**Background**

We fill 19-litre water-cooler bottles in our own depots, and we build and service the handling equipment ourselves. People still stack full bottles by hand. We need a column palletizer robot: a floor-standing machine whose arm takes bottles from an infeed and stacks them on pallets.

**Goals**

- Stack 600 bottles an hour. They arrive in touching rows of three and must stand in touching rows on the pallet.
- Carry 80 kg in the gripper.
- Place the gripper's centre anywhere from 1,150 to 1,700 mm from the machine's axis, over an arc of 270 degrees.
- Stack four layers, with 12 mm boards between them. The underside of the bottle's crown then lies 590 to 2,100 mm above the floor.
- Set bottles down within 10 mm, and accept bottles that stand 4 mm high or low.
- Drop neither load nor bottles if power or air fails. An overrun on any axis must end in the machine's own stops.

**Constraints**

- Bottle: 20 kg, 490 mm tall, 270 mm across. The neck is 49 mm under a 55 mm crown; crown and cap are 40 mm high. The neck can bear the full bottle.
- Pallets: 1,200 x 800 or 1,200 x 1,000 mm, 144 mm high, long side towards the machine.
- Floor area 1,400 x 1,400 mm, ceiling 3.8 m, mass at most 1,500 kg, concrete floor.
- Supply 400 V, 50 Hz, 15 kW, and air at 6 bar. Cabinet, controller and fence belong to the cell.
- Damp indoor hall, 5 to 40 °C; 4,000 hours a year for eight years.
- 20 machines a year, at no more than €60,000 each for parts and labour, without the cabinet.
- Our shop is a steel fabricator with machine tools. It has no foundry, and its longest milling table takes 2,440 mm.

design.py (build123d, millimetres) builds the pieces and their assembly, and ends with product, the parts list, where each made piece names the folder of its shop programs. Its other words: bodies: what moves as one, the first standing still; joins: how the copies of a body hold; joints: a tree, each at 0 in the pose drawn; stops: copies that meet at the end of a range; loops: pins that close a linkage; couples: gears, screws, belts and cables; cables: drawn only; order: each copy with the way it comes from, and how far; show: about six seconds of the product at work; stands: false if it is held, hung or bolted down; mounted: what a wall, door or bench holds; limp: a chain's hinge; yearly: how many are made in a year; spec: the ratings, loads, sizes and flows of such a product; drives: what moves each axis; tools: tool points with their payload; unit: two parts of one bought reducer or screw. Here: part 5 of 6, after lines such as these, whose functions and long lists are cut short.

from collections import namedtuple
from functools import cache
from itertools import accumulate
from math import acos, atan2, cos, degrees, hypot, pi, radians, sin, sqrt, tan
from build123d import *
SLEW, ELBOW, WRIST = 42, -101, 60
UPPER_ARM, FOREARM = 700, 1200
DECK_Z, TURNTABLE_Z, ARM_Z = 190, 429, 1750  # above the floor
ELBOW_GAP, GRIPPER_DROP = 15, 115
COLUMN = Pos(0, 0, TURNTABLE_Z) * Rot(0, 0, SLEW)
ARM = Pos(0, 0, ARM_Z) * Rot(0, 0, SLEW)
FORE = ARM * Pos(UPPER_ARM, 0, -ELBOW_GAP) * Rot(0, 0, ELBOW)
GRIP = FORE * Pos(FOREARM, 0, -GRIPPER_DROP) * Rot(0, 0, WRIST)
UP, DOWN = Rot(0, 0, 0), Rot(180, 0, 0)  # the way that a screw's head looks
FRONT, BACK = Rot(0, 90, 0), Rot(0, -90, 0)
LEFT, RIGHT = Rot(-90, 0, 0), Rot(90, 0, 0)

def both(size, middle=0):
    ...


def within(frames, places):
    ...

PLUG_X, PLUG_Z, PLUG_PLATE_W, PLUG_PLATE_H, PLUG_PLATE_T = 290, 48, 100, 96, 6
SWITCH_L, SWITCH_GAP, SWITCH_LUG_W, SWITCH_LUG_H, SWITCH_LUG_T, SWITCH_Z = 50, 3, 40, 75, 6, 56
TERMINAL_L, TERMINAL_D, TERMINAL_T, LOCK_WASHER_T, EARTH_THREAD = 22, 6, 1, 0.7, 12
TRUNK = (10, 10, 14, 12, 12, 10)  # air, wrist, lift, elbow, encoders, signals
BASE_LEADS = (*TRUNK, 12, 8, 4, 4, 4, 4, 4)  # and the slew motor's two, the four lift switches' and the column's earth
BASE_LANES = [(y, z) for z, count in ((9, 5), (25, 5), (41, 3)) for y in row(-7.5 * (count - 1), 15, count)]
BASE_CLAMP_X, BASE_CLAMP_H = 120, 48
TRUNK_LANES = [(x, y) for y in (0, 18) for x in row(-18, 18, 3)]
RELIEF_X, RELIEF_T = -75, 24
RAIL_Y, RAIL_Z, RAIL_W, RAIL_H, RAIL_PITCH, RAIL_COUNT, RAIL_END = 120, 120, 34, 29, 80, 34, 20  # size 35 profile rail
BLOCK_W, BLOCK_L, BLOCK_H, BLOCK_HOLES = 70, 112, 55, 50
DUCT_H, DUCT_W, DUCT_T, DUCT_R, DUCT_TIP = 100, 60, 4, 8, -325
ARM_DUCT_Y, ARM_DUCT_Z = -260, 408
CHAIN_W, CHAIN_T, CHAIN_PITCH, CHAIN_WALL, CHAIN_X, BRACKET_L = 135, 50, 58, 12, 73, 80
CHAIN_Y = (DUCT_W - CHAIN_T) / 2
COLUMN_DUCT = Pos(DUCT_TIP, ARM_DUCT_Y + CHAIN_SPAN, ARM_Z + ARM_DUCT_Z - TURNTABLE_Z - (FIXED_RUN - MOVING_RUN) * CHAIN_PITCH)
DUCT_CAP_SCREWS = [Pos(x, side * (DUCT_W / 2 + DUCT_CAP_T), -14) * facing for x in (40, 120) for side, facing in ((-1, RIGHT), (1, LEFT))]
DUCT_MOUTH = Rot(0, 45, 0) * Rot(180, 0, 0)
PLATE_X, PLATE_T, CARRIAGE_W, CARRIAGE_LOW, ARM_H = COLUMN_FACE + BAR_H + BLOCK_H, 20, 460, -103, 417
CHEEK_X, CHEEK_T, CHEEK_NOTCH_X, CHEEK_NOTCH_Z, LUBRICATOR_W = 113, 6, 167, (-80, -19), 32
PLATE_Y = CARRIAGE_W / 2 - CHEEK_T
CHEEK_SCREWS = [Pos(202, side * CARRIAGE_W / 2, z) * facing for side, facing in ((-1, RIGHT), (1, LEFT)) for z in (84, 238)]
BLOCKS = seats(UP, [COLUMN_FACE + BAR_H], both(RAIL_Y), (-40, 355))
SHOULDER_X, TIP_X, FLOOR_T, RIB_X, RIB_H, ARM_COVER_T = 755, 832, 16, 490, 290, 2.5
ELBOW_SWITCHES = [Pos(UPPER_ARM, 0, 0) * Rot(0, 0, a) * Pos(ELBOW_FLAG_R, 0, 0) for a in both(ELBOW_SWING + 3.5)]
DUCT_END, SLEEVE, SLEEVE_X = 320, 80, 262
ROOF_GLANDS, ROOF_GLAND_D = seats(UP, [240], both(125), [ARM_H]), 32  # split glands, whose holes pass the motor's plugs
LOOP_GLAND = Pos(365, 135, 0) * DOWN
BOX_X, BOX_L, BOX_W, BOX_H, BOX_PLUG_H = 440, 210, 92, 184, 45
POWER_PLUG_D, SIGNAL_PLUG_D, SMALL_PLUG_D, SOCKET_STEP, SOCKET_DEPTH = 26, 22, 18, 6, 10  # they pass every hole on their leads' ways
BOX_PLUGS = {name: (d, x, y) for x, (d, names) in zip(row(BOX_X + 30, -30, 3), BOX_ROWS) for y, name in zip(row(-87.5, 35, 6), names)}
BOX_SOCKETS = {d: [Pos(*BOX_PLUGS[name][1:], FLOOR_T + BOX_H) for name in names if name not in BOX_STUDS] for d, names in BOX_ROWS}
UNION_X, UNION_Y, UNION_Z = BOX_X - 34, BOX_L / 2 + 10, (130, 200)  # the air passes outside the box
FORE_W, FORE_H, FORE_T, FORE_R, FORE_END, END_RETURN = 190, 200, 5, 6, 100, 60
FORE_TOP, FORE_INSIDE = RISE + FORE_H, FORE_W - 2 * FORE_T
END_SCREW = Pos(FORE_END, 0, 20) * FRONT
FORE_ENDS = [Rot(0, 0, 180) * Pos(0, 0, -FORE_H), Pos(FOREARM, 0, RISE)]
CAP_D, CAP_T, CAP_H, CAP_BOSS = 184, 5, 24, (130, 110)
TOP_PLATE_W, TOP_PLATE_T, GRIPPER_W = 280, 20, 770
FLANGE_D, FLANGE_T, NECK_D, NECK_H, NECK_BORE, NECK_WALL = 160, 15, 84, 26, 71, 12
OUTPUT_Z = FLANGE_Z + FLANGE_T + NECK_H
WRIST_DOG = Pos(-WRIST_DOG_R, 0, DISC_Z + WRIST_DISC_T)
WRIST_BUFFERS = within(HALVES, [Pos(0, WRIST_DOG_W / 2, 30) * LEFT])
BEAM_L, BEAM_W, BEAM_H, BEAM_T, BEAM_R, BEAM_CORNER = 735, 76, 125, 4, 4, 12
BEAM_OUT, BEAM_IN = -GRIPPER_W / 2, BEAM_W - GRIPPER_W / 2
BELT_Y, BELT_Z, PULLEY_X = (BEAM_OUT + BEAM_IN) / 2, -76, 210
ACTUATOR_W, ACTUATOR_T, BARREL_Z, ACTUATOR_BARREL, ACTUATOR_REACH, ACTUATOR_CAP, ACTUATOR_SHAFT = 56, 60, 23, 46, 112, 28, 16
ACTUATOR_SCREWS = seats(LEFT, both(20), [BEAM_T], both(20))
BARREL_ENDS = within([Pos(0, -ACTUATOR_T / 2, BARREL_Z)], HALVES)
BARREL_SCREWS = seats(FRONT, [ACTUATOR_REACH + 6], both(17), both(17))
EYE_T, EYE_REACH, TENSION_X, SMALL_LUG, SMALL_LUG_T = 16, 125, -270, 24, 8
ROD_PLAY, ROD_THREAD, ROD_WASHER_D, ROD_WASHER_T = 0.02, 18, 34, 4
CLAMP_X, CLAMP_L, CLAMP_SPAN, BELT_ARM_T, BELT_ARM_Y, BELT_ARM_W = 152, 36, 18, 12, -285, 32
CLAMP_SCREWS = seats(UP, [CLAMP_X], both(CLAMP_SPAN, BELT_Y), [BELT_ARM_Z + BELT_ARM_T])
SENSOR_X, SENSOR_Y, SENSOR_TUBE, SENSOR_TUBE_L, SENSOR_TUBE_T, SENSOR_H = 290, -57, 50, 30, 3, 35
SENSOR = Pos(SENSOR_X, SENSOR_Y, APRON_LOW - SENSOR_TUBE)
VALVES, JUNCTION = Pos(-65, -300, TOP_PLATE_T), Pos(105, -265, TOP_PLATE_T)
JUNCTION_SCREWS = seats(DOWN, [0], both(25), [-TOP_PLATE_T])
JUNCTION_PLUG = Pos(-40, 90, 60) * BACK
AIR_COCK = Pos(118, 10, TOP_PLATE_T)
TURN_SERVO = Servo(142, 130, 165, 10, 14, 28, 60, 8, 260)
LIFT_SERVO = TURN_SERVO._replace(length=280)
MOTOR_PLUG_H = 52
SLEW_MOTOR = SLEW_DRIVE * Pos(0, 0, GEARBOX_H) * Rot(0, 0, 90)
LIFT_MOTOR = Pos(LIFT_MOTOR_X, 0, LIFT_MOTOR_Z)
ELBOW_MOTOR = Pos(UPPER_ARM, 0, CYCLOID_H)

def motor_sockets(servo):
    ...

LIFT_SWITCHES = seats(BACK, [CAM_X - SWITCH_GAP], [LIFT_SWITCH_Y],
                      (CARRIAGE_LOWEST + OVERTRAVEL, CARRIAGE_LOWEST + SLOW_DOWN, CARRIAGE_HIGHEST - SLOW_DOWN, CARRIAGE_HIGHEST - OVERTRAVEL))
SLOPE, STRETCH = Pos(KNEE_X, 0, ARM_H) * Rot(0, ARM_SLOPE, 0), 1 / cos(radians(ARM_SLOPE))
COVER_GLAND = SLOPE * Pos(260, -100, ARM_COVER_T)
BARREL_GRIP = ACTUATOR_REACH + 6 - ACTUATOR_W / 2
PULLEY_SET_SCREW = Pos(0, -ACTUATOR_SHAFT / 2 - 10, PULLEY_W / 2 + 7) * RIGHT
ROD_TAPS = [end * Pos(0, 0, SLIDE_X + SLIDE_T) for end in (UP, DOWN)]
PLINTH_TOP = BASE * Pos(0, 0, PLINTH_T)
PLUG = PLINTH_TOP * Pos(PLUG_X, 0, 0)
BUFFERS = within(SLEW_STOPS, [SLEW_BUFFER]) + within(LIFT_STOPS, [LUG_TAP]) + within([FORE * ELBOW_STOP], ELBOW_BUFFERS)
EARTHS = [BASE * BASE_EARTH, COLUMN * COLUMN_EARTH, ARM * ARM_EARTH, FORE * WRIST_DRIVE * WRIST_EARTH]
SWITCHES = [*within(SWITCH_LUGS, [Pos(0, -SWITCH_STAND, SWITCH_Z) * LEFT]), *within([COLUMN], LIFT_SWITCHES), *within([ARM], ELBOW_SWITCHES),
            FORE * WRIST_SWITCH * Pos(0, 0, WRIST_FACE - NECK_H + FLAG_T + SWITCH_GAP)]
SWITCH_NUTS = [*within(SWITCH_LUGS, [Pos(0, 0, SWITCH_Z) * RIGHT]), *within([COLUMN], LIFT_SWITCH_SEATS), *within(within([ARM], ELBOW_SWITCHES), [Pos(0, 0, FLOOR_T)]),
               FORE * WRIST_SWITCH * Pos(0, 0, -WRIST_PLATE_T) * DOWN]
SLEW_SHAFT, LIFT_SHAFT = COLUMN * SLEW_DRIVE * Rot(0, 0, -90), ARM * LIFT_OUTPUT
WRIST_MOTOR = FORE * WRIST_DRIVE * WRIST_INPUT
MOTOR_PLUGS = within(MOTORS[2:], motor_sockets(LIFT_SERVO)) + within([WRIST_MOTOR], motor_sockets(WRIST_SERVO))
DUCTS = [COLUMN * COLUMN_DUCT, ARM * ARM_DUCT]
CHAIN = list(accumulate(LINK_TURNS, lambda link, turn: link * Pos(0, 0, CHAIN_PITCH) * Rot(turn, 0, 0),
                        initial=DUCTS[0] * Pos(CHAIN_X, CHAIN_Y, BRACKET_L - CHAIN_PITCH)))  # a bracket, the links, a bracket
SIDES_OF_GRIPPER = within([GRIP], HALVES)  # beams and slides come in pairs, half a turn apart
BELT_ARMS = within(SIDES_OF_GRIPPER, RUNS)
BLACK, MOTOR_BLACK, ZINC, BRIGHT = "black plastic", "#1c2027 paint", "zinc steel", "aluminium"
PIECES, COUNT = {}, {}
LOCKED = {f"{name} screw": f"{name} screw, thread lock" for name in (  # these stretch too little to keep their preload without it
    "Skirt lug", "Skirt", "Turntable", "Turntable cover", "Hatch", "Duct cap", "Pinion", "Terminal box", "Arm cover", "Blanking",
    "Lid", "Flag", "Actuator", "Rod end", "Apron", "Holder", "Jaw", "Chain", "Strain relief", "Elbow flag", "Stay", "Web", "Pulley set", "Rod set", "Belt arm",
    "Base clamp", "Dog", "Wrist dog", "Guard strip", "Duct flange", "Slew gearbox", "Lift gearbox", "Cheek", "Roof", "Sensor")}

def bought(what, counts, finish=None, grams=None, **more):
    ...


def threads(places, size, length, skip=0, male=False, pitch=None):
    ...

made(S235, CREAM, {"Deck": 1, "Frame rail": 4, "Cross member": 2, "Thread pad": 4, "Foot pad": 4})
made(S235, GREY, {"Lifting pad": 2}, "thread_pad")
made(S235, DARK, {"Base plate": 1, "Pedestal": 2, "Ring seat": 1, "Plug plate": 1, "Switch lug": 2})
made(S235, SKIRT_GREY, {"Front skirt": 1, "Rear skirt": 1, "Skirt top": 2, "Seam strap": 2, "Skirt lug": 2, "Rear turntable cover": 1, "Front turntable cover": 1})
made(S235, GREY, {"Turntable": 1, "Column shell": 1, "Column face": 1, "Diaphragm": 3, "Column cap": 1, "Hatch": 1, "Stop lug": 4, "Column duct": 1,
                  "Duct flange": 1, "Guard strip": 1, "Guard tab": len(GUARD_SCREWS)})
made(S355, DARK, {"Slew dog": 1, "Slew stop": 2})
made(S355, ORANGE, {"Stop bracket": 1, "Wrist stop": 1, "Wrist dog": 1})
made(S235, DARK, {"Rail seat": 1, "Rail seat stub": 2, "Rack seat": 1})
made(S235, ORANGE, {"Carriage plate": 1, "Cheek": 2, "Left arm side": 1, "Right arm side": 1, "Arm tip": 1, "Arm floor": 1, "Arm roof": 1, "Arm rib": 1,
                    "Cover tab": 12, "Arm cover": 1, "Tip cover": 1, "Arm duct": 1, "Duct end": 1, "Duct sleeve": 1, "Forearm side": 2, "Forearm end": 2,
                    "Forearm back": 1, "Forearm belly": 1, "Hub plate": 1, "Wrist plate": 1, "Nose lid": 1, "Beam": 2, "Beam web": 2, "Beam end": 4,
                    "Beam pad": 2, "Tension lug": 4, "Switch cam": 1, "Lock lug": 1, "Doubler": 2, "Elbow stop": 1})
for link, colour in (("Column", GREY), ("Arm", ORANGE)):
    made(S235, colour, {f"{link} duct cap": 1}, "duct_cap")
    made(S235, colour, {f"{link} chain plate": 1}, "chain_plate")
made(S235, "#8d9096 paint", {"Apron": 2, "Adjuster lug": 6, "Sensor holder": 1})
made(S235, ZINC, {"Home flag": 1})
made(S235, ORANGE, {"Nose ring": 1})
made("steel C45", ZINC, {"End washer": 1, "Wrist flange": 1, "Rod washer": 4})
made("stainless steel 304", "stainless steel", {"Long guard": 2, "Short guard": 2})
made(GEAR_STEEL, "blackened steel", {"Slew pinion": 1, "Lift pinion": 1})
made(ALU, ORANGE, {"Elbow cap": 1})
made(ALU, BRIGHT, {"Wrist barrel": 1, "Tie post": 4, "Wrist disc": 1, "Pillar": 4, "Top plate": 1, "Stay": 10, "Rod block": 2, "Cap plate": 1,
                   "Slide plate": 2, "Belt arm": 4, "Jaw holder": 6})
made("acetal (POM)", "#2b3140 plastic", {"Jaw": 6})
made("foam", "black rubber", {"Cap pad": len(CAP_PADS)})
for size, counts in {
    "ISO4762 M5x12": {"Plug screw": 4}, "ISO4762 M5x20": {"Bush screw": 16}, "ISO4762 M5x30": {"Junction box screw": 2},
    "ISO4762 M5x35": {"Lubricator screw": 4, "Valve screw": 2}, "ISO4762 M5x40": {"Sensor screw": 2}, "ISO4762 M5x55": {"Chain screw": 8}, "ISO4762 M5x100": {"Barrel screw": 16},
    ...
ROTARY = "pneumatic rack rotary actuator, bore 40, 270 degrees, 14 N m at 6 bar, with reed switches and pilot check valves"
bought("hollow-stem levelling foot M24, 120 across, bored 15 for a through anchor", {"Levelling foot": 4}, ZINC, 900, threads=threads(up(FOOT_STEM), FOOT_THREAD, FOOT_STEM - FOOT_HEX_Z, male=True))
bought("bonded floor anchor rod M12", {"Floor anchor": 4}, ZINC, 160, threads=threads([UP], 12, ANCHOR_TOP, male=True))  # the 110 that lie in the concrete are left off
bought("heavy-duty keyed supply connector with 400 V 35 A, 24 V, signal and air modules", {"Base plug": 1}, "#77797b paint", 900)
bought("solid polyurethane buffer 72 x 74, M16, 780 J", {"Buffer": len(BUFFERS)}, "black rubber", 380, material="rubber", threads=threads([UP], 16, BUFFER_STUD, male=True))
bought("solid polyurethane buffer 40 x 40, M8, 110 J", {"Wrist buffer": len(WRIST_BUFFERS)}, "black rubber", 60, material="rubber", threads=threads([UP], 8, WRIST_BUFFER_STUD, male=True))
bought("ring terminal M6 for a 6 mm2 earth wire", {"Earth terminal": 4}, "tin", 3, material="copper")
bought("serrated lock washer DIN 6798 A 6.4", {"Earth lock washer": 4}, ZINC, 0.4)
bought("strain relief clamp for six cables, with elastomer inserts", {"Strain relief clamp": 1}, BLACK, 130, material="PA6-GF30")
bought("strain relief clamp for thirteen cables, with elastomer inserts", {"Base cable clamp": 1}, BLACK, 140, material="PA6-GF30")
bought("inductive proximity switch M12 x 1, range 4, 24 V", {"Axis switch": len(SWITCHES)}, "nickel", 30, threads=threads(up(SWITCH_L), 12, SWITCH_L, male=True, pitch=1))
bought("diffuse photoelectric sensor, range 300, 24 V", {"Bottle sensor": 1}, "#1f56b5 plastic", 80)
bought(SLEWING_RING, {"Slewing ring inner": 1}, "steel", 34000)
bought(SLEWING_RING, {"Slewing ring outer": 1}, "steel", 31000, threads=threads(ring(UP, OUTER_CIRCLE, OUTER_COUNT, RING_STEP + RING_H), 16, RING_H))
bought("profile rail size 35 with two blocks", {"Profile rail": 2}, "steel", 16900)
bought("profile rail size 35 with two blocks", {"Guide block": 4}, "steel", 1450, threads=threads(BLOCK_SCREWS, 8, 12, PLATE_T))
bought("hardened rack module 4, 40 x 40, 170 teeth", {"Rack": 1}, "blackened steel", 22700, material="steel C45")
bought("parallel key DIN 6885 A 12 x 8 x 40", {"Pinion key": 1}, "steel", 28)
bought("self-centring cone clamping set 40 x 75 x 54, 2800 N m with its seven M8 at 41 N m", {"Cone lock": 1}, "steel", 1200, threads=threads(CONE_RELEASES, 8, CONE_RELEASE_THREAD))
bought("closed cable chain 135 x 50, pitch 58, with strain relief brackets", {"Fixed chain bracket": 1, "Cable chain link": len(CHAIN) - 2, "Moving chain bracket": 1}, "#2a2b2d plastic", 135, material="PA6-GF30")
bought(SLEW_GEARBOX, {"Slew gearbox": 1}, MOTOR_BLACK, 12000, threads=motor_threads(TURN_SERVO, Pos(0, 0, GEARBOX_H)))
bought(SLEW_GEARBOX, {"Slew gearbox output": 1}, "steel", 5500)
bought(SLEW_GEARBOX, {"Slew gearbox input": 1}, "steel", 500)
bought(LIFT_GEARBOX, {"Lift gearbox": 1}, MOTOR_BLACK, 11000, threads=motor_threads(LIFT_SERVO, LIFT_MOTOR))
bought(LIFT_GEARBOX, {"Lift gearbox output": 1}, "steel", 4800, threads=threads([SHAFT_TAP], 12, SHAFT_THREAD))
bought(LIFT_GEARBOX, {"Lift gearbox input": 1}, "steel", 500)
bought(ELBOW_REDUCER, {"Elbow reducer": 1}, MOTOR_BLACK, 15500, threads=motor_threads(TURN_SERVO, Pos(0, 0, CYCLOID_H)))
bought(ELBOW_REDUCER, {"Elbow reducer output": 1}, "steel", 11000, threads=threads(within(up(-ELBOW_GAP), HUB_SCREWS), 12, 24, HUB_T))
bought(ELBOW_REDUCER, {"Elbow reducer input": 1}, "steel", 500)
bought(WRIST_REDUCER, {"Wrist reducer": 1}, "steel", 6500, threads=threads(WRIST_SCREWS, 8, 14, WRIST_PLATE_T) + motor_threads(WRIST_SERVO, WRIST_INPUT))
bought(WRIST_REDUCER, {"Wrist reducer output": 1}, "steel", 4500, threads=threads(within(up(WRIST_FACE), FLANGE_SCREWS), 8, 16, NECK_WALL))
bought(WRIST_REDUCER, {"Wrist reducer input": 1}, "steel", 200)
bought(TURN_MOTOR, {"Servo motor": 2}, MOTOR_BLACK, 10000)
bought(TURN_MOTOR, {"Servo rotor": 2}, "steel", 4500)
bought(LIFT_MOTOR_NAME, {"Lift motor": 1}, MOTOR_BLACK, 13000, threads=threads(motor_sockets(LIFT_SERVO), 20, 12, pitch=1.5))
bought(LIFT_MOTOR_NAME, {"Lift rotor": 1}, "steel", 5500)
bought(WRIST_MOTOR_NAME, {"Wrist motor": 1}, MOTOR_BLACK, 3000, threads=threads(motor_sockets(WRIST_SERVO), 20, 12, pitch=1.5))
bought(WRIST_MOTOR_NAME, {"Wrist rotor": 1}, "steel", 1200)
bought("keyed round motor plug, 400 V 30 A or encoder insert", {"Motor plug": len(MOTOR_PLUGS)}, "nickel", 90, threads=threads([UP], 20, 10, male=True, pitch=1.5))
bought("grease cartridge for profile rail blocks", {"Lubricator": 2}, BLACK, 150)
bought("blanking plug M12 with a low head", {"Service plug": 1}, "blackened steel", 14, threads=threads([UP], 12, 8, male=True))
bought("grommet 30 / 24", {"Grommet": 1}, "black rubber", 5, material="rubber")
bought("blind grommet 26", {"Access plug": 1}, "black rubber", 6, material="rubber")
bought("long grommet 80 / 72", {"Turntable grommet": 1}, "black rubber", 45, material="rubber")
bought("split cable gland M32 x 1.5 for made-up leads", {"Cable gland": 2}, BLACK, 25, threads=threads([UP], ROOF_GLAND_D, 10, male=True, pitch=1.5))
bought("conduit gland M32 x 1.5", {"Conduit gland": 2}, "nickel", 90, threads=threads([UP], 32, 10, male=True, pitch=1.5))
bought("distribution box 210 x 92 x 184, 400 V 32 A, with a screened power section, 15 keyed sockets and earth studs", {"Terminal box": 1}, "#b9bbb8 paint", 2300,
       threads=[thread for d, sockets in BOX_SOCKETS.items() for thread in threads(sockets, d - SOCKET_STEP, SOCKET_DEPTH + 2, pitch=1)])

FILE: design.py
for name, d, insert, grams in (("Power plug", POWER_PLUG_D, "400 V 30 A", 80), ("Signal plug", SIGNAL_PLUG_D, "signal insert", 55), ("Small plug", SMALL_PLUG_D, "signal insert", 30)):
    bought(f"keyed round plug {d} across, coded for its socket, {insert}", {name: len(BOX_SOCKETS[d])}, "nickel", grams,
           threads=threads([UP], d - SOCKET_STEP, SOCKET_DEPTH, male=True, pitch=1))
bought(ROTARY, {"Rotary actuator": 2}, "#23262e paint", 800, threads=threads(ACTUATOR_SCREWS, 6, 14, BEAM_T) + threads(within(BARREL_ENDS, BARREL_SCREWS), 5, 12, BARREL_GRIP))
bought(ROTARY, {"Actuator barrel": 4}, BRIGHT, 400)
bought(ROTARY, {"Actuator cap": 4}, "#2c2d30 paint", 220)
bought(ROTARY, {"Actuator shaft": 2}, "steel", 300)
bought("toothed pulley AT10, 20 teeth, bore 16 with keyway", {"Drive pulley": 2}, BRIGHT, 280, threads=threads([PULLEY_SET_SCREW], 6, 10))
bought("idler pulley AT10, 20 teeth, on ball bearings", {"Idler pulley": 2}, BRIGHT, 240)
bought("idler pulley AT10, 20 teeth, on ball bearings", {"Idler sleeve": 2}, "steel", 150)
bought("toothed belt 25 AT10 1040, polyurethane with steel cord", {"Toothed belt": 2}, "#e8e6dc plastic", 160, material="TPU")
bought("belt clamp plate AT10 for a 25 belt", {"Belt clamp": 4}, BRIGHT, 45, threads=threads(CLAMP_SCREWS, 6, 11, BELT_ARM_T))
bought("rod eye, bore 10, with M8 shank", {"Rod eye": 4}, ZINC, 120, threads=threads([Pos(-EYE_REACH, 0, EYE_T / 2 + 2) * BACK], 8, EYE_REACH - 42, male=True))
bought("hardened, ground guide shaft 25 h6 x 630, 60 HRC, ends tapped M8", {"Guide rod": 2}, "steel", 2400, threads=threads(ROD_TAPS, 8, ROD_THREAD))
bought("flanged linear plain bush 25 x 40 x 112, aluminium with two PTFE liners", {"Slide bush": 4}, BRIGHT, 290)
bought("valve manifold with three 5/3 air valves, centre to exhaust, 24 V 2 W", {"Valve block": 1}, BRIGHT, 900)
bought("valve manifold with three 5/3 air valves, centre to exhaust, 24 V 2 W", {"Valve coil": 6}, BLACK, 70)
bought("air pressure regulator, 8 mm push-in fittings, M10 stud", {"Pressure regulator": 2}, BLACK, 200, threads=threads([UP], 10, 14, male=True))
bought("air shut-off cock with pressure switch, 8 mm push-in fittings, M10 stud", {"Air cock": 1}, BRIGHT, 250, threads=threads([UP], 10, 14, male=True))
bought("air shut-off cock with pressure switch, 8 mm push-in fittings, M10 stud", {"Air cock knob": 1}, "#c0202c plastic", 15)
bought("junction box 220 x 80 x 62 with terminals 24 V and a keyed plug", {"Junction box": 1}, "#c3c4c2 paint", 1000, threads=threads(JUNCTION_SCREWS, 5, 14, TOP_PLATE_T))


def copies(*names):
    """The copies that names stand for: "Pin" all, "Pin-2" one, "Pin-2..5" a run."""
    found = []
    for name in names:
        piece, _, numbers = name.replace(", thread lock", "").partition("-")
        first, _, last = (numbers or f"1..{COUNT[piece]}").partition("..")
        found += [f"{LOCKED.get(piece, piece)}-{k}" for k in range(int(first), int(last or first) + 1)]
    return found


def half(side, *pieces):
    """The copies of paired pieces on one side (0 or 1) of the gripper."""
    return [name for piece in pieces for name in copies(piece)[side * COUNT[piece] // 2:(side + 1) * COUNT[piece] // 2]]


def earth(k):
    return [f"Earth {piece}-{k}" for piece in ("terminal", "lock washer", "screw")]


def spot(frame, x=0, y=0, z=0):
    return [round(v, 3) for v in (frame * Pos(x, y, z)).position]


def way(frame, x=0, y=0, z=1):
    return [round(v, 6) for v in (frame * Pos(x, y, z)).position - frame.position]


def put(frame, travel, *names):
    """A step of the order: these come in against the frame's z."""
    return {"put": [n for name in names for n in ([name] if name[0] == "@" else copies(name))], "from": way(frame), "travel": travel}


def lift_out(frame, rise, reach, *names):
    """A step for what comes in level along the frame's x, and then goes down into its place."""
    return {"put": [n for name in names for n in ([name] if name[0] == "@" else copies(name))], "path": [[0, 0, rise], way(frame, reach, 0, 0)]}


def each(frames, travel, piece, first=1):
    """One step for each copy, from its own side."""
    return [put(frame, travel, f"{piece}-{k}") for k, frame in enumerate(frames, first)]


def group(name, *steps):
    return {"group": name, "steps": list(steps)}


def hinge(name, on, moves, frame, span=None):
    return {"name": name, "type": "hinge", "on": on, "moves": moves, "at": spot(frame), "axis": way(frame), **({"range": span} if span else {})}


def seams(kind, host, *names):
    return [[name, host, kind] for name in copies(*names)]


SLIDE_PIECES = ("Slide plate", "Slide bush", "Bush screw", "Belt arm", "Belt arm screw", "Belt clamp", "Belt clamp screw", "Apron", "Apron screw",
                "Adjuster lug", "Adjuster screw", "Adjuster nut", "Jaw holder", "Holder screw", "Jaw", "Jaw washer", "Jaw screw")
BODIES = {
    "base": copies("Deck"),
    "column": copies("Slewing ring outer", "Turntable", "Turntable screw", "Rear turntable cover", "Front turntable cover", "Turntable cover screw", "Slew dog",
                     "Column shell", "Column face", "Diaphragm", "Column cap", "Hatch", "Hatch screw", "Service plug", "Rail seat", "Rail seat stub", "Rack seat", "Profile rail",
                     "Rail screw", "Rack", "Rack screw", "Column duct", "Column duct cap", "Duct cap screw-1..4", "Column chain plate", "Fixed chain bracket", "Chain screw-1..4",
                     "Slew gearbox", "Slew gearbox screw", "Slew gearbox dowel", "Servo motor-1", "Motor screw-1..4", "Stop lug-1..2", "Buffer-3..4", "Axis switch-3..6", "Switch nut-3..6",
                     "Access plug", "Dog screw", "Slew flag screw", "Slew flag nut", "Lifting pad", "Guard strip", "Guard tab", "Guard strip screw", "Duct flange", "Duct flange screw",
                     "Strain relief clamp", "Strain relief screw", "Turntable grommet", *earth(2)),
    "slew pinion": copies("Slew gearbox output", "Slew pinion", "Cone lock"),
    "slew rotor": copies("Servo rotor-1", "Slew gearbox input"),
    "upper arm": copies("Guide block", "Block screw", "Carriage plate", "Cheek", "Lubricator", "Lubricator screw", "Left arm side", "Right arm side", "Arm tip",
                        "Arm floor", "Arm roof", "Arm rib", "Cover tab-1..10", "Arm cover", "Tip cover", "Arm cover screw", "Grommet", "Arm duct", "Duct end", "Duct sleeve",
                        "Arm duct cap", "Duct cap screw-5..8", "Arm chain plate", "Chain screw-5..8", "Cable gland", "Conduit gland-1", "Terminal box",
                        "Terminal box screw", "Power plug", "Signal plug", "Small plug", "Lift gearbox", "Lift gearbox screw", "Lift motor", "Elbow reducer", "Elbow reducer screw", "Motor plug-1..2",
                        "Cheek screw", "Switch cam", "Lock lug", "Lock bolt", "Lock nut", "Roof screw", "Doubler",
                        "Servo motor-2", "Motor screw-5..12", "Stop lug-3..4", "Axis switch-7..8", "Switch nut-7..8", *earth(3)),
    "lift pinion": copies("Lift gearbox output", "Lift pinion", "Pinion key", "End washer-1", "Pinion screw-1"),
    "lift rotor": copies("Lift rotor", "Lift gearbox input"),
    "elbow rotor": copies("Servo rotor-2", "Elbow reducer input"),
    "forearm": copies("Elbow reducer output", "Forearm side", "Forearm end", "Blanking screw", "Forearm back", "Forearm belly", "Hub plate", "Hub screw",
                      "Hub dowel", "Elbow flag screw", "Elbow stop", "Buffer-5..6", "Elbow cap", "Elbow cap screw", "Conduit gland-2", "Wrist plate", "Nose lid", "Lid screw", "Cover tab-11..12",
                      "Wrist reducer", "Wrist reducer screw", "Wrist motor", "Wrist motor screw", "Motor plug-3..4", "Nose ring", "Stop bracket", "Wrist stop", "Axis switch-9", "Switch nut-9", *earth(4)),
    "wrist rotor": copies("Wrist rotor", "Wrist reducer input"),
    "gripper": copies("Wrist reducer output", "Wrist flange", "Flange screw", "Flange dowel", "Home flag", "Flag screw", "Wrist barrel", "Barrel dowel", "Tie post", "Tie screw",
                      "Tie nut", "Wrist disc", "Wrist dog", "Wrist dog screw", "Wrist buffer", "Pillar", "Disc screw", "Pillar screw", "Top plate", "Beam", "Beam web", "Beam end", "Beam pad", "Beam screw", "Stay",
                      "Stay screw", "Web screw", "Long guard", "Short guard", "Rotary actuator", "Actuator barrel", "Actuator cap", "Barrel screw", "Actuator screw", "Idler sleeve", "Idler axle",
                      "Axle nut", "Tension lug", "Rod eye", "Tension nut", "Rod block", "Rod block screw", "Guide rod", "Rod set screw", "Rod washer",
                      "Rod end screw", "Rod block dowel", "Cap post", "Cap plate", "Cap pad", "Cap post nut", "Valve block", "Valve coil", "Valve screw", "Pressure regulator", "Air cock",
                      "Air cock knob", "Junction box", "Junction box screw", "Toothed belt"),
    "slide 1": half(0, *SLIDE_PIECES) + copies("Sensor holder", "Bottle sensor", "Sensor screw"),
    "slide 2": half(1, *SLIDE_PIECES),
    **{f"pulley {k + 1}": half(k, "Actuator shaft", "Drive pulley", "Pulley set screw") for k in (0, 1)},
    **{f"idler {k + 1}": half(k, "Idler pulley") for k in (0, 1)},
    **{f"chain link {k}": [name] for k, name in enumerate(copies("Cable chain link", "Moving chain bracket"), 1)},
}
CHAIN_BODIES = ["column", *[f"chain link {k}" for k in range(1, len(CHAIN))]]

# The welds are MAG fillet and corner seams, dressed flush where they show.
# Seats, pilots and their threads are cut after welding and stress relief, in one set-up for each weldment; each route shows its own piece's share
JOINS = [
    *seams("weld", "Deck-1", "Frame rail", "Cross member", "Thread pad"),
    *[[f"Frame rail-{k}", f"Frame rail-{k % 4 + 1}", "weld"] for k in range(1, 5)],
    *seams("weld", "Frame rail-1", "Foot pad-1", "Foot pad-3"), *seams("weld", "Frame rail-3", "Foot pad-2", "Foot pad-4"),
    *seams("weld", "Frame rail-2", "Cross member", "Foot pad-3..4"), *seams("weld", "Frame rail-4", "Cross member", "Foot pad-1..2"),
    *seams("weld", "Base plate-1", "Pedestal", "Plug plate", "Slew stop", "Switch lug"), *seams("weld", "Ring seat-1", "Pedestal"),
    *seams("weld", "Front skirt-1", "Skirt top-1"), *seams("weld", "Rear skirt-1", "Skirt top-2", "Seam strap", "Skirt lug"),
    *seams("weld", "Column shell-1", "Diaphragm", "Column face", "Column cap", "Lifting pad", "Turntable"), *seams("weld", "Column cap-1", "Lifting pad", "Stop lug-2"),
    *seams("weld", "Column face-1", "Rail seat", "Rail seat stub", "Rack seat", "Diaphragm", "Stop lug-1..2", "Guard tab", "Turntable", "Column cap"),
    *seams("weld", "Column duct-1", "Duct flange", "Column chain plate"),
    *seams("weld", "Carriage plate-1", "Arm floor", "Left arm side", "Right arm side", "Cheek", "Stop lug-3..4"), *seams("weld", "Cheek-2", "Switch cam", "Lock lug"),
    *seams("weld", "Arm floor-1", "Left arm side", "Right arm side", "Arm tip", "Arm rib", "Doubler"),
    *seams("weld", "Left arm side-1", "Arm rib", "Arm tip", "Doubler-2", *[f"Cover tab-{k}" for k in range(2, 11, 2)]),
    *seams("weld", "Right arm side-1", "Arm rib", "Arm tip", "Doubler-1", *[f"Cover tab-{k}" for k in range(1, 11, 2)], "Duct sleeve"),
    *seams("weld", "Arm duct-1", "Cheek-1", "Duct sleeve", "Duct end", "Arm chain plate"),
    *[join for k in (1, 2) for join in seams("weld", f"Forearm side-{k}", "Forearm back", "Forearm belly", "Hub plate", "Wrist plate", "Forearm end")],
    *seams("weld", "Forearm end-1", "Hub plate", "Forearm belly"), *seams("weld", "Forearm end-2", "Wrist plate", "Cover tab-11..12"),
    *seams("weld", "Hub plate-1", "Forearm back", "Elbow stop"), *seams("weld", "Wrist plate-1", "Forearm belly"),
    *seams("weld", "Stop bracket-1", "Wrist plate", "Forearm end-2", "Wrist stop"),
    *[join for k in (0, 1) for join in seams("weld", f"Beam-{k + 1}", *half(k, "Beam end", "Beam pad", "Long guard", "Short guard"), f"Tension lug-{2 * k + 1}")],
    *[[f"Tension lug-{2 * k}", f"Beam web-{k}", "weld"] for k in (1, 2)],
    *[join for k in (0, 1) for join in seams("weld", f"Apron-{k + 1}", *half(k, "Adjuster lug"))], ["Sensor holder-1", "Apron-1", "weld"],
    *seams("press", "Hub plate-1", "Hub dowel"), *seams("press", "Wrist flange-1", "Flange dowel"),  # m6 in H7, on the bench; they slip into the reducers, whose bearings take no press force
    *seams("press", "Slew gearbox-1", "Slew gearbox dowel"), *seams("press", "Wrist barrel-1", "Barrel dowel"), *seams("press", "Top plate-1", "Rod block dowel"),
    *seams("clamp", "Cone lock-1", "Slew gearbox output", "Slew pinion"),  # lightly oiled, and tightened crosswise on the bench; no force passes the gearbox's bearings
    *seams("glue", "Cap plate-1", "Cap pad"),  # contact adhesive, over the whole face
    ["Grommet-1", "Tip cover-1", "snap"], ["Turntable grommet-1", "Turntable-1", "snap"], ["Access plug-1", "Rear turntable cover-1", "snap"],
]


def beam_steps(k):
    """One beam with its actuator, pulleys, belt and tensioner."""
    frame, one = SIDES_OF_GRIPPER[k], lambda *pieces: half(k, *pieces)
    outer, inner = frame * RIGHT, frame * LEFT
    return [
        group(f"web {k + 1}", put(inner, 50, *one("Beam web")), put(inner, 50, f"Tension lug-{2 * k + 2}")),
        group(f"belt {k + 1}", put(inner, 50, *one("Drive pulley")), put(inner, 80, *one("Idler pulley", "Idler sleeve")),
              {"put": one("Toothed belt"), "in_place": "wound"}),  # it is endless, and is laid round both pulleys by hand
        group(f"beam {k + 1}",
              put(outer, 50, *one("Beam")), put(frame * DOWN, 150, *one("Beam pad")), put(inner, 100, *one("Beam end")),
              put(inner, 100, *one("Long guard", "Short guard")), put(outer, 50, f"Tension lug-{2 * k + 1}"),
              put(outer, 80, *one("Rotary actuator", "Actuator barrel", "Actuator cap", "Actuator shaft")),
              put(frame * FRONT, 130, *one("Barrel screw")[:4]), put(frame * BACK, 130, *one("Barrel screw")[4:]), put(inner, 90, *one("Actuator screw")),
              put(inner, 100, f"@belt {k + 1}"), put(frame * DOWN, 60, *one("Pulley set screw")), put(inner, 100, *one("Stay")),
              put(outer, 30, *one("Stay screw")), put(inner, 50, f"@web {k + 1}"), put(inner, 30, *one("Web screw")), put(frame * FRONT, 80, *one("Rod eye")),
              put(outer, 140, *one("Idler axle")), put(inner, 30, *one("Axle nut")), put(frame * BACK, 80, *one("Tension nut"))),
        put(frame * DOWN, 150, f"@beam {k + 1}"), put(frame, 50, *one("Beam screw")),
    ]


def slide_steps(k):
    """One slide: on its rods, to both belts, and then its apron with the jaws."""
    frame, one = SIDES_OF_GRIPPER[k], lambda *pieces: half(k, *pieces)
    out = frame * FRONT
    arms = [step for n, place in enumerate(BELT_ARMS[2 * k:2 * k + 2], 2 * k + 1) for step in (
        put(place * LEFT, 70, f"Belt arm-{n}"), put(out, 40, f"Belt arm screw-{2 * n - 1}..{2 * n}"),
        {"put": [f"Belt clamp-{n}"], "path": [way(place, 0, 0, -4), way(place, -60, 0, 0)]}, put(place, 80, f"Belt clamp screw-{2 * n - 1}..{2 * n}"))]
    sensor = [] if k else [put(DOWN, 60, "Sensor holder"), put(DOWN, 40, "Bottle sensor"), put(DOWN, 60, "Sensor screw")]
    return [
        put(out, 200, *one("Slide bush")), put(out, 60, *one("Slide plate")),
        *[{"put": one("Bush screw")[n::2], "path": [way(frame, -25, 0, 0), [0, 0, rise]]} for n, rise in enumerate((-200, 250))],  # tightened on the rods, so that each bush finds its own place
        put(out, 20, *one("Rod washer")), put(out, 30, *one("Rod end screw")), *arms,
        group(f"apron {k + 1}", put(frame, 50, *one("Apron")), put(frame * DOWN, 40, *one("Adjuster lug")), put(frame * DOWN, 40, *one("Jaw holder")),
              put(frame, 120, *one("Holder screw")), put(frame * DOWN, 40, *one("Jaw")), put(frame * DOWN, 20, *one("Jaw washer")), put(frame * DOWN, 50, *one("Jaw screw")),
              put(out, 40, *one("Adjuster nut")), put(out, 80, *one("Adjuster screw")), *sensor),
        put(frame * DOWN, 150, f"@apron {k + 1}"), put(out, 30, *one("Apron screw")),
    ]


def slew_drive_steps():
    """With the column on its ring, the gearbox with its pinion, and then the motor, go in through the hatch and are screwed from above; they come out the same way."""
    by_hatch = lambda rise, names: {"put": names, "path": [[0, 0, rise], way(COLUMN, 0, 70, 0), way(COLUMN, -350, 0, 0)]}
    return [
        group("pinion and lock", put(DOWN, 20, "Slew pinion"), put(DOWN, 70, "Cone lock")),
        group("slew drive", put(UP, 50, "Slew gearbox", "Slew gearbox output", "Slew gearbox input"), put(DOWN, 40, "Slew gearbox dowel"),
              put(DOWN, 70, "@pinion and lock")),
        by_hatch(180, ["@slew drive"]), by_hatch(230, copies("Slew gearbox screw")),
        by_hatch(80, copies("Servo motor-1", "Servo rotor-1")), by_hatch(300, copies("Motor screw-1..4")),
    ]

def switch_steps(first, last):
    """The elbow's switches are screwed in from above, the others with their leads' ends first."""
    return [step for k in range(first, last + 1) for step in (
        put(SWITCHES[k - 1] * (UP if k in (7, 8) else DOWN), 70, f"Axis switch-{k}"), put(SWITCH_NUTS[k - 1], 45, f"Switch nut-{k}"))]


def duct_cap_steps(k):
    mouth = DUCTS[k - 1] * DUCT_MOUTH
    return [put(mouth, 60, ("Column duct cap", "Arm duct cap")[k - 1]), *each(within([mouth], DUCT_CAP_SCREWS), 15, "Duct cap screw", 4 * k - 3)]


ORDER = [
    group("platform", put(UP, 50, "Deck"), *each([DOWN] * 4, 120, "Frame rail"), put(DOWN, 120, "Cross member"), put(DOWN, 120, "Thread pad", "Foot pad"),
          put(DOWN, 40, "Foot nut"), put(DOWN, 120, "Levelling foot")),
    put(UP, 200, "@platform"), put(UP, 200, "Floor anchor"), put(UP, 50, "Anchor washer"), put(UP, 50, "Anchor nut"),  # drilled 14 and set through the levelled feet
    group("base", put(UP, 50, "Base plate"), put(UP, 150, "Slew stop", "Switch lug", "Plug plate"), put(UP, 150, "Pedestal"), put(UP, 100, "Ring seat"),
          *each(BUFFERS[:2], 40, "Buffer"), *switch_steps(1, 2), put(FRONT, 150, "Base plug"), put(FRONT, 120, "Plug screw"), *[put(UP, 140, name) for name in earth(1)],
          put(UP, 140, "Base cable clamp"), put(UP, 140, "Base clamp screw")),
    put(UP, 200, "@base"), put(UP, 60, "Jack screw"), put(UP, 20, "Base washer"), put(UP, 100, "Base bolt"),
    put(UP, 100, "Slewing ring inner", "Slewing ring outer"), put(UP, 90, "Inner ring screw"),

    group("column duct", put(UP, 50, "Duct flange"), put(COLUMN * BACK, 50, "Column duct"), put(COLUMN * LEFT, 50, "Column chain plate")),
    group("column", put(UP, 50, "Column shell"), put(COLUMN * FRONT, 300, "Diaphragm"), put(UP, 50, "Lifting pad"), put(COLUMN * FRONT, 50, "Column face"), put(DOWN, 80, "Turntable"),
          put(UP, 50, "Column cap"), put(COLUMN * FRONT, 300, "Rack seat"), put(COLUMN * FRONT, 300, "Rail seat", "Rail seat stub", "Stop lug-1..2", "Guard tab"),
          put(DOWN, 50, "Slew dog"), put(UP, 60, "Dog screw"), put(DOWN, 40, "Slew flag nut"), put(DOWN, 60, "Slew flag screw"),
          put(COLUMN * BACK, 50, "@column duct"), put(COLUMN * BACK, 30, "Duct flange screw"),
          put(DOWN, 50, "Turntable grommet"), lift_out(COLUMN, -200, -300, "Strain relief clamp"), lift_out(COLUMN, -200, -300, "Strain relief screw"),
          *[lift_out(COLUMN, 90, -300, name) for name in earth(2)], *switch_steps(3, 6), *each(BUFFERS[2:4], 40, "Buffer", 3),
          put(COLUMN * RIGHT, 30, "Guard strip"), put(COLUMN * RIGHT, 30, "Guard strip screw"), put(COLUMN * FRONT, 250, "Profile rail"), put(COLUMN * FRONT, 90, "Rail screw"),
          *[lift_out(COLUMN, TURNTABLE_Z + RAIL_Z - BLOCK_L / 2 - 2 - ARM_Z - BLOCKS[k].position.Z, 300, f"Guide block-{k + 1}", f"Guide block-{k + 3}") for k in (1, 0)],
          put(COLUMN * FRONT, 100, "Rack"), put(COLUMN * FRONT, 90, "Rack screw")),
    put(UP, 300, "@column"), lift_out(COLUMN, 80, 700, "Turntable screw-1..6", "Turntable screw-19..24"), lift_out(COLUMN, 80, -700, "Turntable screw-7..18"),
    *slew_drive_steps(),

    group("lift drive", put(UP, 50, "Lift gearbox", "Lift gearbox output", "Lift gearbox input"), put(LIFT_SHAFT * FRONT, 20, "Pinion key"),
          put(ARM * BACK, 70, "Lift pinion"), put(ARM * BACK, 20, "End washer-1"), put(ARM * BACK, 50, "Pinion screw-1")),
    group("carriage", put(ARM * BACK, 50, "Carriage plate"), put(ARM * FRONT, 50, "Arm floor"), put(ARM * LEFT, 50, "Left arm side"), put(ARM * RIGHT, 50, "Right arm side"),
          put(ARM * FRONT, 100, "Arm tip"), put(UP, 450, "Arm rib"), put(UP, 450, "Doubler"), put(UP, 80, "Cover tab-1..10"),
          put(ARM * BACK, 50, "Stop lug-3..4"), put(ARM * RIGHT, 50, "Cheek-1"), put(ARM * LEFT, 50, "Cheek-2"), *each(within([ARM], CHEEK_SCREWS), 20, "Cheek screw"),
          put(ARM * BACK, 50, "Switch cam"), put(ARM * LEFT, 50, "Lock lug"), put(ARM * RIGHT, 80, "Duct sleeve"),
          put(ARM * RIGHT, 80, "Arm duct"), put(ARM * Rot(0, 0, -45) * FRONT, 50, "Duct end"), put(ARM * LEFT, 50, "Arm chain plate"),
          put(ARM * LEFT, 30, "Lock nut"), put(ARM * LEFT, 60, "Lock bolt")),
    put(ARM * FRONT, 700, "@carriage"), put(ARM * FRONT, 60, "Block screw"),
    put(ARM * RIGHT, 60, "Lubricator-1"), put(ARM * LEFT, 60, "Lubricator-2"), put(ARM * RIGHT, 50, "Lubricator screw-1..2"), put(ARM * LEFT, 50, "Lubricator screw-3..4"),
    *[{"put": names, "path": [way(ARM, reach, 0, 0), [0, 0, 450]]} for names, reach in ((["@lift drive"], 110), (copies("Lift gearbox screw"), 60))],  # with the carriage locked to the column
    put(UP, 420, "Terminal box"), put(UP, 420, "Terminal box screw"), *switch_steps(7, 8), put(DOWN, 40, "Conduit gland-1"), *[put(UP, 420, name) for name in earth(3)],
    put(UP, 250, "Power plug"), put(UP, 250, "Signal plug"), put(UP, 250, "Small plug"),
    put(UP, 30, "Arm roof"), put(UP, 30, "Roof screw", "Cable gland"), put(UP, 350, "Lift motor", "Lift rotor"), put(UP, 330, "Motor screw-9..12"), put(UP, 30, "Motor plug-1..2"),
    put(UP, 400, "Elbow reducer", "Elbow reducer output", "Elbow reducer input"), put(UP, 300, "Elbow reducer screw"),
    group("tip cover", put(UP, 20, "Tip cover"), put(ARM * SLOPE, 20, "Grommet")), put(ARM * SLOPE, 300, "@tip cover"), put(ARM * SLOPE, 20, "Arm cover screw-5..6"),
    put(UP, 200, "Servo motor-2", "Servo rotor-2"), put(UP, 300, "Motor screw-5..8"),

    group("wrist drive", put(UP, 50, "Wrist reducer", "Wrist reducer output", "Wrist reducer input"), put(WRIST_MOTOR, 80, "Wrist motor", "Wrist rotor"),
          put(WRIST_MOTOR, 220, "Wrist motor screw"), put(WRIST_MOTOR, 30, "Motor plug-3..4")),
    group("forearm", put(FORE * RIGHT, 50, "Forearm side-1"), *[put(FORE * LEFT, 50, name) for name in ("Hub plate", "Wrist plate", "Forearm belly", "Forearm back", "Forearm side-2")],
          put(FORE * BACK, 100, "Forearm end-1"), put(FORE * FRONT, 100, "Forearm end-2"), put(DOWN, 120, "Stop bracket"), put(DOWN, 60, "Wrist stop"), put(UP, 30, "Cover tab-11..12"), put(UP, 350, "Elbow stop"), put(UP, 40, "Hub dowel"),
          *each(within(within([FORE], FORE_ENDS), [END_SCREW]), 20, "Blanking screw"), put(UP, 30, "Elbow flag screw"), *each(BUFFERS[4:], 40, "Buffer", 5),
          *switch_steps(9, 9), *[put(UP, 220, name) for name in earth(4)],
          put(UP, 250, "@wrist drive"), put(DOWN, 40, "Nose ring"), put(DOWN, 60, "Wrist reducer screw"), put(UP, 30, "Nose lid"), put(UP, 20, "Lid screw")),
    put(DOWN, 300, "@forearm"), put(DOWN, 250, "Hub screw"),
    put(DOWN, 40, "Elbow cap"), put(DOWN, 40, "Elbow cap screw"), put(DOWN, 30, "Conduit gland-2"),

    group("flange", put(UP, 20, "Wrist flange"), put(UP, 30, "Flange dowel"), put(UP, 40, "Home flag"), put(UP, 40, "Flag screw")),
    put(DOWN, 60, "@flange"), put(DOWN, 70, "Flange screw"),
    group("barrel", put(UP, 20, "Wrist barrel"), *each([DOWN, UP], 20, "Barrel dowel")), put(DOWN, 30, "@barrel"), put(DOWN, 90, "Tie post"),
    group("disc", put(UP, 30, "Wrist disc"), put(UP, 60, "Wrist dog"), put(DOWN, 40, "Wrist dog screw"), *each(within([GRIP * WRIST_DOG], WRIST_BUFFERS), 30, "Wrist buffer")),
    put(DOWN, 30, "@disc"), put(DOWN, 120, "Tie screw"), *[lift_out(GRIP * Rot(0, 0, 90 * k - 15), 14, 200, f"Tie nut-{k}") for k in range(1, 5)],
    group("gripper", put(UP, 30, "Top plate"), put(UP, 30, "Pillar"), put(DOWN, 60, "Pillar screw"), put(DOWN, 30, "Rod block dowel"), put(DOWN, 30, "Rod block"), put(DOWN, 120, "Rod block screw"),
          put(GRIP * FRONT, 500, "Guide rod"), put(GRIP * RIGHT, 40, "Rod set screw"), *beam_steps(0), *beam_steps(1),
          put(UP, 60, "Junction box"), put(DOWN, 60, "Junction box screw"), *slide_steps(0), *slide_steps(1),
          put(DOWN, 200, "Cap post"), put(DOWN, 200, "Cap post nut-1..2"), put(DOWN, 150, "Cap post nut-3..4"), put(DOWN, 150, "Cap plate"), put(DOWN, 150, "Cap post nut-5..6"), put(DOWN, 150, "Cap pad"),
          *each([UP] * 2, 200, "Pressure regulator"), put(UP, 120, "Air cock", "Air cock knob"), put(UP, 150, "Valve block", "Valve coil"), put(UP, 100, "Valve screw")),
    put(DOWN, 300, "@gripper"), put(UP, 45, "Disc screw"),

    put(UP, 100, "Fixed chain bracket"), put(COLUMN * RIGHT, 70, "Chain screw-1..4"),
    *[{"put": BODIES[link], "in_place": "opened"} for link in CHAIN_BODIES[1:]],  # each link's cheeks spring open over the pins before it
    put(COLUMN * RIGHT, 70, "Chain screw-5..8"), *duct_cap_steps(1), *duct_cap_steps(2),
    {"put": ["Arm cover-1"], "path": [way(ARM * SLOPE, 0, 0, 40), [0, 0, 200]]}, put(ARM * SLOPE, 20, "Arm cover screw-1..4"),
    put(COLUMN * BACK, 40, "Hatch"), put(COLUMN * BACK, 30, "Hatch screw"), put(COLUMN * RIGHT, 30, "Service plug"),
    put(COLUMN * BACK, 400, "Rear turntable cover"), put(COLUMN * FRONT, 400, "Front turntable cover"),
    lift_out(COLUMN, 30, -300, "Turntable cover screw-1..2"), lift_out(COLUMN, 30, 300, "Turntable cover screw-3..4"), put(UP, 30, "Access plug"),
    group("rear skirt", put(BACK, 50, "Rear skirt"), put(UP, 50, "Skirt top-2"), put(DOWN, 220, "Seam strap"), put(UP, 220, "Skirt lug")),
    group("front skirt", put(FRONT, 50, "Front skirt"), put(UP, 50, "Skirt top-1")),
    lift_out(UP, 20, -450, "@rear skirt"), put(UP, 30, "Skirt lug screw"),
    lift_out(UP, 20, 450, "@front skirt"), put(RIGHT, 20, "Skirt screw-1..3"), put(LEFT, 20, "Skirt screw-4..6"),
]


# ================================================================ cables and hoses
def run(body, frame, radius, *corners):
    """Points and headings along straight runs between corners, which are rounded to that radius."""
    points = [(frame * Pos(*corner)).position for corner in corners]
    heads = [(b - a).normalized() for a, b in zip(points, points[1:])]
    stations = [(points[0], heads[0])]
    for point, before, after in zip(points[1:], heads, heads[1:]):
        reach = radius * tan(radians(before.get_angle(after)) / 2)
        stations += [(point - before * reach, before), (point + after * reach, after)]
    stations.append((points[-1], heads[-1]))
    stations = [s for s, last in zip(stations, [None, *stations]) if not last or (s[0] - last[0]).length > 1]
    return [[body, [round(v, 1) for v in point], [round(v, 4) for v in head]] for point, head in stations]


def cable(d, *runs, finish="black rubber"):
    return {"d": d, "finish": finish, "through": [station for stations in runs for station in stations]}


def bend(d):
    return 3.3 * d


def from_plug(lane, x, y):
    """From the base plug through the base's clamp, to where it rises at x, y of the turntable's bore and is free to twist."""
    (side, low), (x, y, _) = BASE_LANES[lane], spot(COLUMN, x, y)
    return run("base", PLINTH_TOP, bend(BASE_LEADS[lane]), (PLUG_BACK, side, low + 25), (262, side, low + 25), (205, side, low), (BASE_CLAMP_X - 26, side, low), (x, y, low), (x, y, 100))


def box_plug(name, z=None):
    """The mouth of a plug on the terminal box, or the point over it at that height."""
    return (*BOX_PLUGS[name][1:], z or FLOOR_T + BOX_H + BOX_PLUG_H)


def trunk(lane, *ends, finish="black rubber"):
    """From the base plug up the column, through the cable chain and the arm's duct, to the terminal box."""
    tier, file = divmod(lane, 3)
    d, (x, y), across, side, level = TRUNK[lane], TRUNK_LANES[lane], (-36, -23, -8, 8, 23, 36)[lane], 16 - 16 * file, 16 * tier - 44
    duct, chain_x, turn = COLUMN_DUCT.position, DUCT_TIP + CHAIN_X + across, SLEEVE_X - 8 + 14 * file
    column = run("column", COLUMN, bend(d), (RELIEF_X + x, y, 800), (RELIEF_X + x, y, 1000), (20 * tier - 70, duct.Y + side, 1300), (20 * tier - 70, duct.Y + side, duct.Z + level),
                 (chain_x, duct.Y + CHAIN_Y, duct.Z + level), (chain_x, duct.Y + CHAIN_Y, duct.Z + 30))
    chain = [[body, spot(link, across, 0, CHAIN_PITCH / 2), way(link)] for body, link in zip(CHAIN_BODIES[1:-1], CHAIN[1:-1])]
    top, down = ARM_DUCT_Z + level, 20 * tier - 125
    arm = run("upper arm", ARM, bend(d), (chain_x, ARM_DUCT_Y + CHAIN_Y, ARM_DUCT_Z + 30), (chain_x, ARM_DUCT_Y + CHAIN_Y, top), (0, ARM_DUCT_Y + side, top),
              (turn, ARM_DUCT_Y + side, top), (turn, down, top), (385, down, ends[0][2]), *ends)
    return cable(d, from_plug(lane, x, y), column, chain, arm, finish=finish)


def to_slew_switch(switch, side):
    behind, end = (spot(PLINTH_TOP.inverse() * switch, z=SWITCH_L + beyond) for beyond in (17, 0))
    return cable(4, run("base", PLINTH_TOP, bend(4), (PLUG_BACK, 30 * side, 66), (270, 30 * side, 66), (243, 40 * side, 60), behind, end))


def wire_end(frame, earth_point, beyond=0):
    """The mouth of an earth terminal, or a point in front of it, in the frame."""
    return spot(frame.inverse() * earth_point, TERMINAL_L + beyond, 0, TERMINAL_D / 2 + 0.5)


def to_slew_motor(lane, side):
    d, x, (gland_x, gland_y, gland_z) = BASE_LEADS[lane], 18 * side, spot(SLEW_MOTOR * MOTOR_GLAND, y=-6 * side)
    return cable(d, from_plug(lane, x, -18), run("column", COLUMN, bend(d), (x, -18, 20), (x, -18, 60), (95 * side, -18, 200), (95 * side, gland_y, 390),
                                                  (gland_x, gland_y, 390), (gland_x, gland_y, gland_z)))


def to_lift_switch(k):
    (x, y, z), bore, lane = spot(LIFT_SWITCHES[k], z=SWITCH_L), SWITCH_LANES[k], 80 + 6 * k
    return cable(4, from_plug(8 + k, *bore), run("column", COLUMN, bend(4), (*bore, 60), (*bore, 100), (40, lane, 200), (40, lane, z), (40, y, z), (x, y, z)))


def to_lift_motor(d, plug, k):
    (x, y, _), end = ROOF_GLANDS[k].position, spot(LIFT_MOTOR * motor_sockets(LIFT_SERVO)[k], z=MOTOR_PLUG_H)
    inside = run("upper arm", ARM, bend(d), box_plug(plug), box_plug(plug, 300), (375, 0.8 * y, 300), (x, y, 300), (x, y, ARM_H))
    return cable(d, inside, run("upper arm", ARM, 52, (x, y, ARM_H + 30), (x, y, 560), (*end[:2], 560), end))


def elbow_arch(off=0):
    """Through the grommet and over the elbow motor, to its terminal box."""
    (x, y, _), end = spot(COVER_GLAND, 0, off, 50), spot(ELBOW_MOTOR * MOTOR_GLAND, y=off)
    return run("upper arm", ARM, 85, spot(COVER_GLAND, 0, off, 3), spot(COVER_GLAND, 0, off, 50), (x, y, 530), (*end[:2], 530), end)


def to_elbow_motor(d, plug, off):
    """Over the rib, and up into the arched conduit."""
    (x, y, z), lane = spot(COVER_GLAND, 0, off, -140), box_plug(plug)[1]
    return cable(d, run("upper arm", ARM, bend(d), box_plug(plug), box_plug(plug, OVER_RIB), (x, lane, OVER_RIB), (x, lane, z), (x, y, z), spot(COVER_GLAND, 0, off, -20)), elbow_arch(off))


def to_elbow_switch(plug, switch):
    behind = (RIB_X + 16, box_plug(plug)[1])
    return cable(4, run("upper arm", ARM, bend(4), box_plug(plug), box_plug(plug, 335), (*behind, 335), (*behind, 120), spot(switch, z=120), spot(switch, z=SWITCH_L)))


def hanging_loop(x=0, y=0):
    """From the gland under the upper arm to the gland on the elbow's axis; x, y is the place in the conduit.
    It hangs outside the skirt's corners, and clears the base at the foot of the lift."""
    (gx, gy, _), low, end = LOOP_GLAND.position, -555, -ELBOW_GAP - FORE_H - CAP_H - 24
    corners = [(gx, gy, -24), (gx, gy, -170), (468, 92, low), (UPPER_ARM, 0, low), (UPPER_ARM, 0, end)]
    loop = run("upper arm", ARM, 135, *[(u + x, v + y, z) for u, v, z in corners])
    return [*loop[:-2], ["forearm", *loop[-1][1:]]]  # its rising half is free to twist


def to_forearm(d, plug, x, y, *corners):
    """From a plug of the terminal box, or its air union, through the hanging conduit, and up the forearm's riser to the corners given."""
    gland, (u, v, _), side = (LOOP_GLAND.position.X + x, LOOP_GLAND.position.Y + y), spot(Rot(0, 0, -ELBOW), x, y), corners[0][1]
    start = [box_plug(plug), box_plug(plug, 282), (*gland, 282)] if plug else [(UNION_X, UNION_Y, UNION_Z[0]), (UNION_X, UNION_Y, 100), (*gland, 50)]
    fore = run("forearm", FORE, bend(d), (u, v, -FORE_H - 10), (u, v, -130), (580, side, -130), (590, side, corners[0][2]), *corners)
    return run("upper arm", ARM, bend(d), *start, (*gland, 0)) + hanging_loop(x, y) + fore


def through_wrist(plug, x, y, side, leaves):
    """On over the wrist motor and down the hollow shaft; a coil in the barrel, which ends at that angle, takes up the wrist's turn."""
    top, turn = FORE_TOP - 24, leaves - COIL[-1][0]
    fore = to_forearm(8, plug, x, y, (720, 55 * side, top), (1050, 55 * side, top), (FOREARM, 6 * side, top), (FOREARM, 6 * side, top - 40))
    frames = [(GRIP * Rot(0, 0, turn + angle) * Pos(r, 0, z), slope) for angle, r, z, slope in COIL]
    return fore + [["gripper", spot(frame), way(frame, *Vector(slope).normalized())] for frame, slope in frames]


def on_gripper(d, finish, *corners):
    return cable(d, run("gripper", GRIP, bend(d), *corners), finish=finish)


AIR, LEAD, EARTH, GREASE = "#3f7fc4 plastic", "#a9abad plastic", "#7fae2c plastic", "#e8e6dc plastic"
PLUG_BACK, OVER_RIB = PLUG_X + PLUG_PLATE_T, RIB_H + 25
COIL = [(0, 6, OUTPUT_Z - NECK_WALL, (0, 0, -1)), (90, 20, 182, (2, 3, -3)), *[(180 + 90 * k, 28, 158 - 9 * k, (0, 5, -1)) for k in range(6)]]  # angle, radius, z, heading
EARTH_ENDS = [[wire_end(frame, point, beyond) for beyond in (28, 0)] for frame, point in zip((PLINTH_TOP, COLUMN, ARM, FORE), EARTHS)]
EARTH_LANE, SWITCH_LANES = (-31, -8), ((31, 9), (-31, 9), (31, -8), (0, -30))
MOTOR_GLAND = Pos(TURN_SERVO.frame / 2 + 34, 0, 132)
WRIST_SOCKETS = [spot(FORE.inverse() * plug, z=MOTOR_PLUG_H) for plug in MOTOR_PLUGS[2:]]
WRIST_SWITCH_END = spot(FORE.inverse() * SWITCHES[-1], z=SWITCH_L)
FITTINGS = [spot(VALVES, x, y, 72) for y in (-42, 10) for x in both(8)]
(PORT_LEFT, PORT_RIGHT), PORT_Y, PORT_Z = both(ACTUATOR_REACH - 10, PULLEY_X), BEAM_OUT - ACTUATOR_T / 2, BELT_Z + BARREL_Z + 36
GREASE_FROM, GREASE_TO, UPPER_BLOCK_Z = PLATE_Y - LUBRICATOR_W, RAIL_Y + BLOCK_W / 2, BLOCKS[1].position.Z
GREASE_LINES = [[(GREASE_FROM, -60), (GREASE_TO, -60)], [(GREASE_FROM, -35), (173, -35), (173, UPPER_BLOCK_Z), (GREASE_TO, UPPER_BLOCK_Z)]]
REED_Y, REED_Z = PORT_Y - 26, BELT_Z + BARREL_Z + 12

# Electrics. The cabinet stands apart and is left out; all that it gives and takes passes the base plug.
#   400 V 3~, 15 kW, through a 32 A breaker and the safety contactor that the stop buttons of cabinet and fence drop, to four fused servo drives:
#     slew   6.5 A, 20 A peak   4 x 2.5 mm2, 12 across, straight to the motor
#     lift   11 A, 30 A peak    4 x 4 mm2, 14 across, by chain and terminal box
#     elbow  6.5 A, 20 A peak   4 x 2.5 mm2, 12 across, by chain, terminal box and the arched conduit
#     wrist  1.8 A, 5.4 A peak  4 x 1.5 mm2, 10 across, by chain, terminal box and the hanging conduit
#   24 V 5 A, brakes: a 2 A output of each drive, on a screened pair in that motor's cable; they close when the contactor drops.
#   Multi-turn absolute encoders, 8 V, and the thermistors that trip each drive: the slew's own cable, and three in one trunk as far as the terminal box.
#     Each axis knows its place at power-on and never searches; the switches only check it.
#   24 V 2 A, PLC, by the signal trunk and junction box or by leads of their own; six valve coils of 2 W on outputs, and on inputs:
#     slew         a limit switch at each end, which trips between 150.1 and 150.7 degrees, before the buffer at 151, and stays covered to 155.3;
#                  the drive then brakes at its peak torque: from 10 deg/s it stops short of the buffer, and from full speed in 25 of the buffer's 31
#     elbow        a limit switch at each end of the range, which stops the drive
#     lift         at each end a slow-down switch 200 before the buffer, past which the drive allows 200 mm/s, and a limit switch 40 before it;
#                  from 800 mm/s the slowing takes 150, and from 200 mm/s the brake stops the carriage within 20
#     wrist        a reference switch
#     gripper      four reed switches, the bottle sensor, and the cock's pressure switch, which bars a pick under 5 bar
#   Earth: a core in each motor's cable goes to that motor's frame. A 6 mm2 wire goes to a screw of its own on base and column from the base plug,
#     and on upper arm and forearm from the terminal box, which joins the three cores that pass it. The gripper has 24 V only.
#   Air, 6 bar: base plug, chain, the union beside the terminal box, hollow wrist, cock, regulators, valves, rotary actuators. One valve is a plugged spare for other tooling.
#     With its valve centred, or with no air or current, the pilot check valves lock each actuator: shut on the necks, or part open at its reed switch.
#   Grease: each cartridge feeds two blocks; rack and ring gear are greased by hand.
CABLES = [
    cable(50, run("base", PLUG, 400, (84, 0, PLUG_Z), (150, 0, PLUG_Z), (420, 0, -12))),  # the conduit from the cabinet
    trunk(0, (UNION_X, UNION_Y, 340), (UNION_X, UNION_Y, UNION_Z[1]), finish=AIR),
    *[trunk(lane, box_plug(f"{name} in", OVER_RIB), box_plug(f"{name} in")) for lane, name in enumerate(("wrist", "lift", "elbow", "encoders", "signals"), 1)],
    to_slew_motor(6, -1), to_slew_motor(7, 1), *map(to_lift_switch, range(4)), to_slew_switch(SWITCHES[0], -1), to_slew_switch(SWITCHES[1], 1),
    to_lift_motor(10, "lift encoder", 0), to_lift_motor(13, "lift", 1),
    cable(24, elbow_arch()), to_elbow_motor(12, "elbow", -4), to_elbow_motor(8, "elbow encoder", 6),
    to_elbow_switch("right switch", ELBOW_SWITCHES[0]), to_elbow_switch("left switch", ELBOW_SWITCHES[1]),
    cable(32, hanging_loop()),
    cable(10, to_forearm(10, "wrist", -7, 0, (800, *WRIST_SOCKETS[0][1:]), WRIST_SOCKETS[0])),
    cable(7, to_forearm(7, "wrist encoder", 8, 0, (800, *WRIST_SOCKETS[1][1:]), WRIST_SOCKETS[1])),
    cable(4, to_forearm(4, "wrist switch", 1, 0, (860, 0, WRIST_SWITCH_END[2] + 16), (*WRIST_SWITCH_END[:2], WRIST_SWITCH_END[2] + 16), WRIST_SWITCH_END)),
    cable(8, through_wrist("gripper", 1, -8, -1, 180), run("gripper", GRIP, bend(8), (-20, -110, 80), (-20, -175, 80), spot(JUNCTION * JUNCTION_PLUG, z=30))),
    cable(8, through_wrist(None, 1, 8, 1, 270), run("gripper", GRIP, bend(8), spot(AIR_COCK, -26, -10, 80), spot(AIR_COCK, -16, -10, 80)), finish=AIR),
    on_gripper(4, BLACK, spot(AIR_COCK, -13, -20, 54), spot(JUNCTION, 0, 110, 54)),  # the pressure switch
    cable(4, run("slide 1", GRIP, bend(4), spot(SENSOR, 12, 12, -SENSOR_H / 2), spot(SENSOR, 43, 12, -SENSOR_H / 2), (SENSOR_X + 43, SENSOR_Y + 12, 0)),
          run("gripper", GRIP, bend(4), spot(JUNCTION, 15, 150, 85), spot(JUNCTION, 15, 110, 85)), finish=AIR),  # the bottle sensor, in a bow that follows the slide
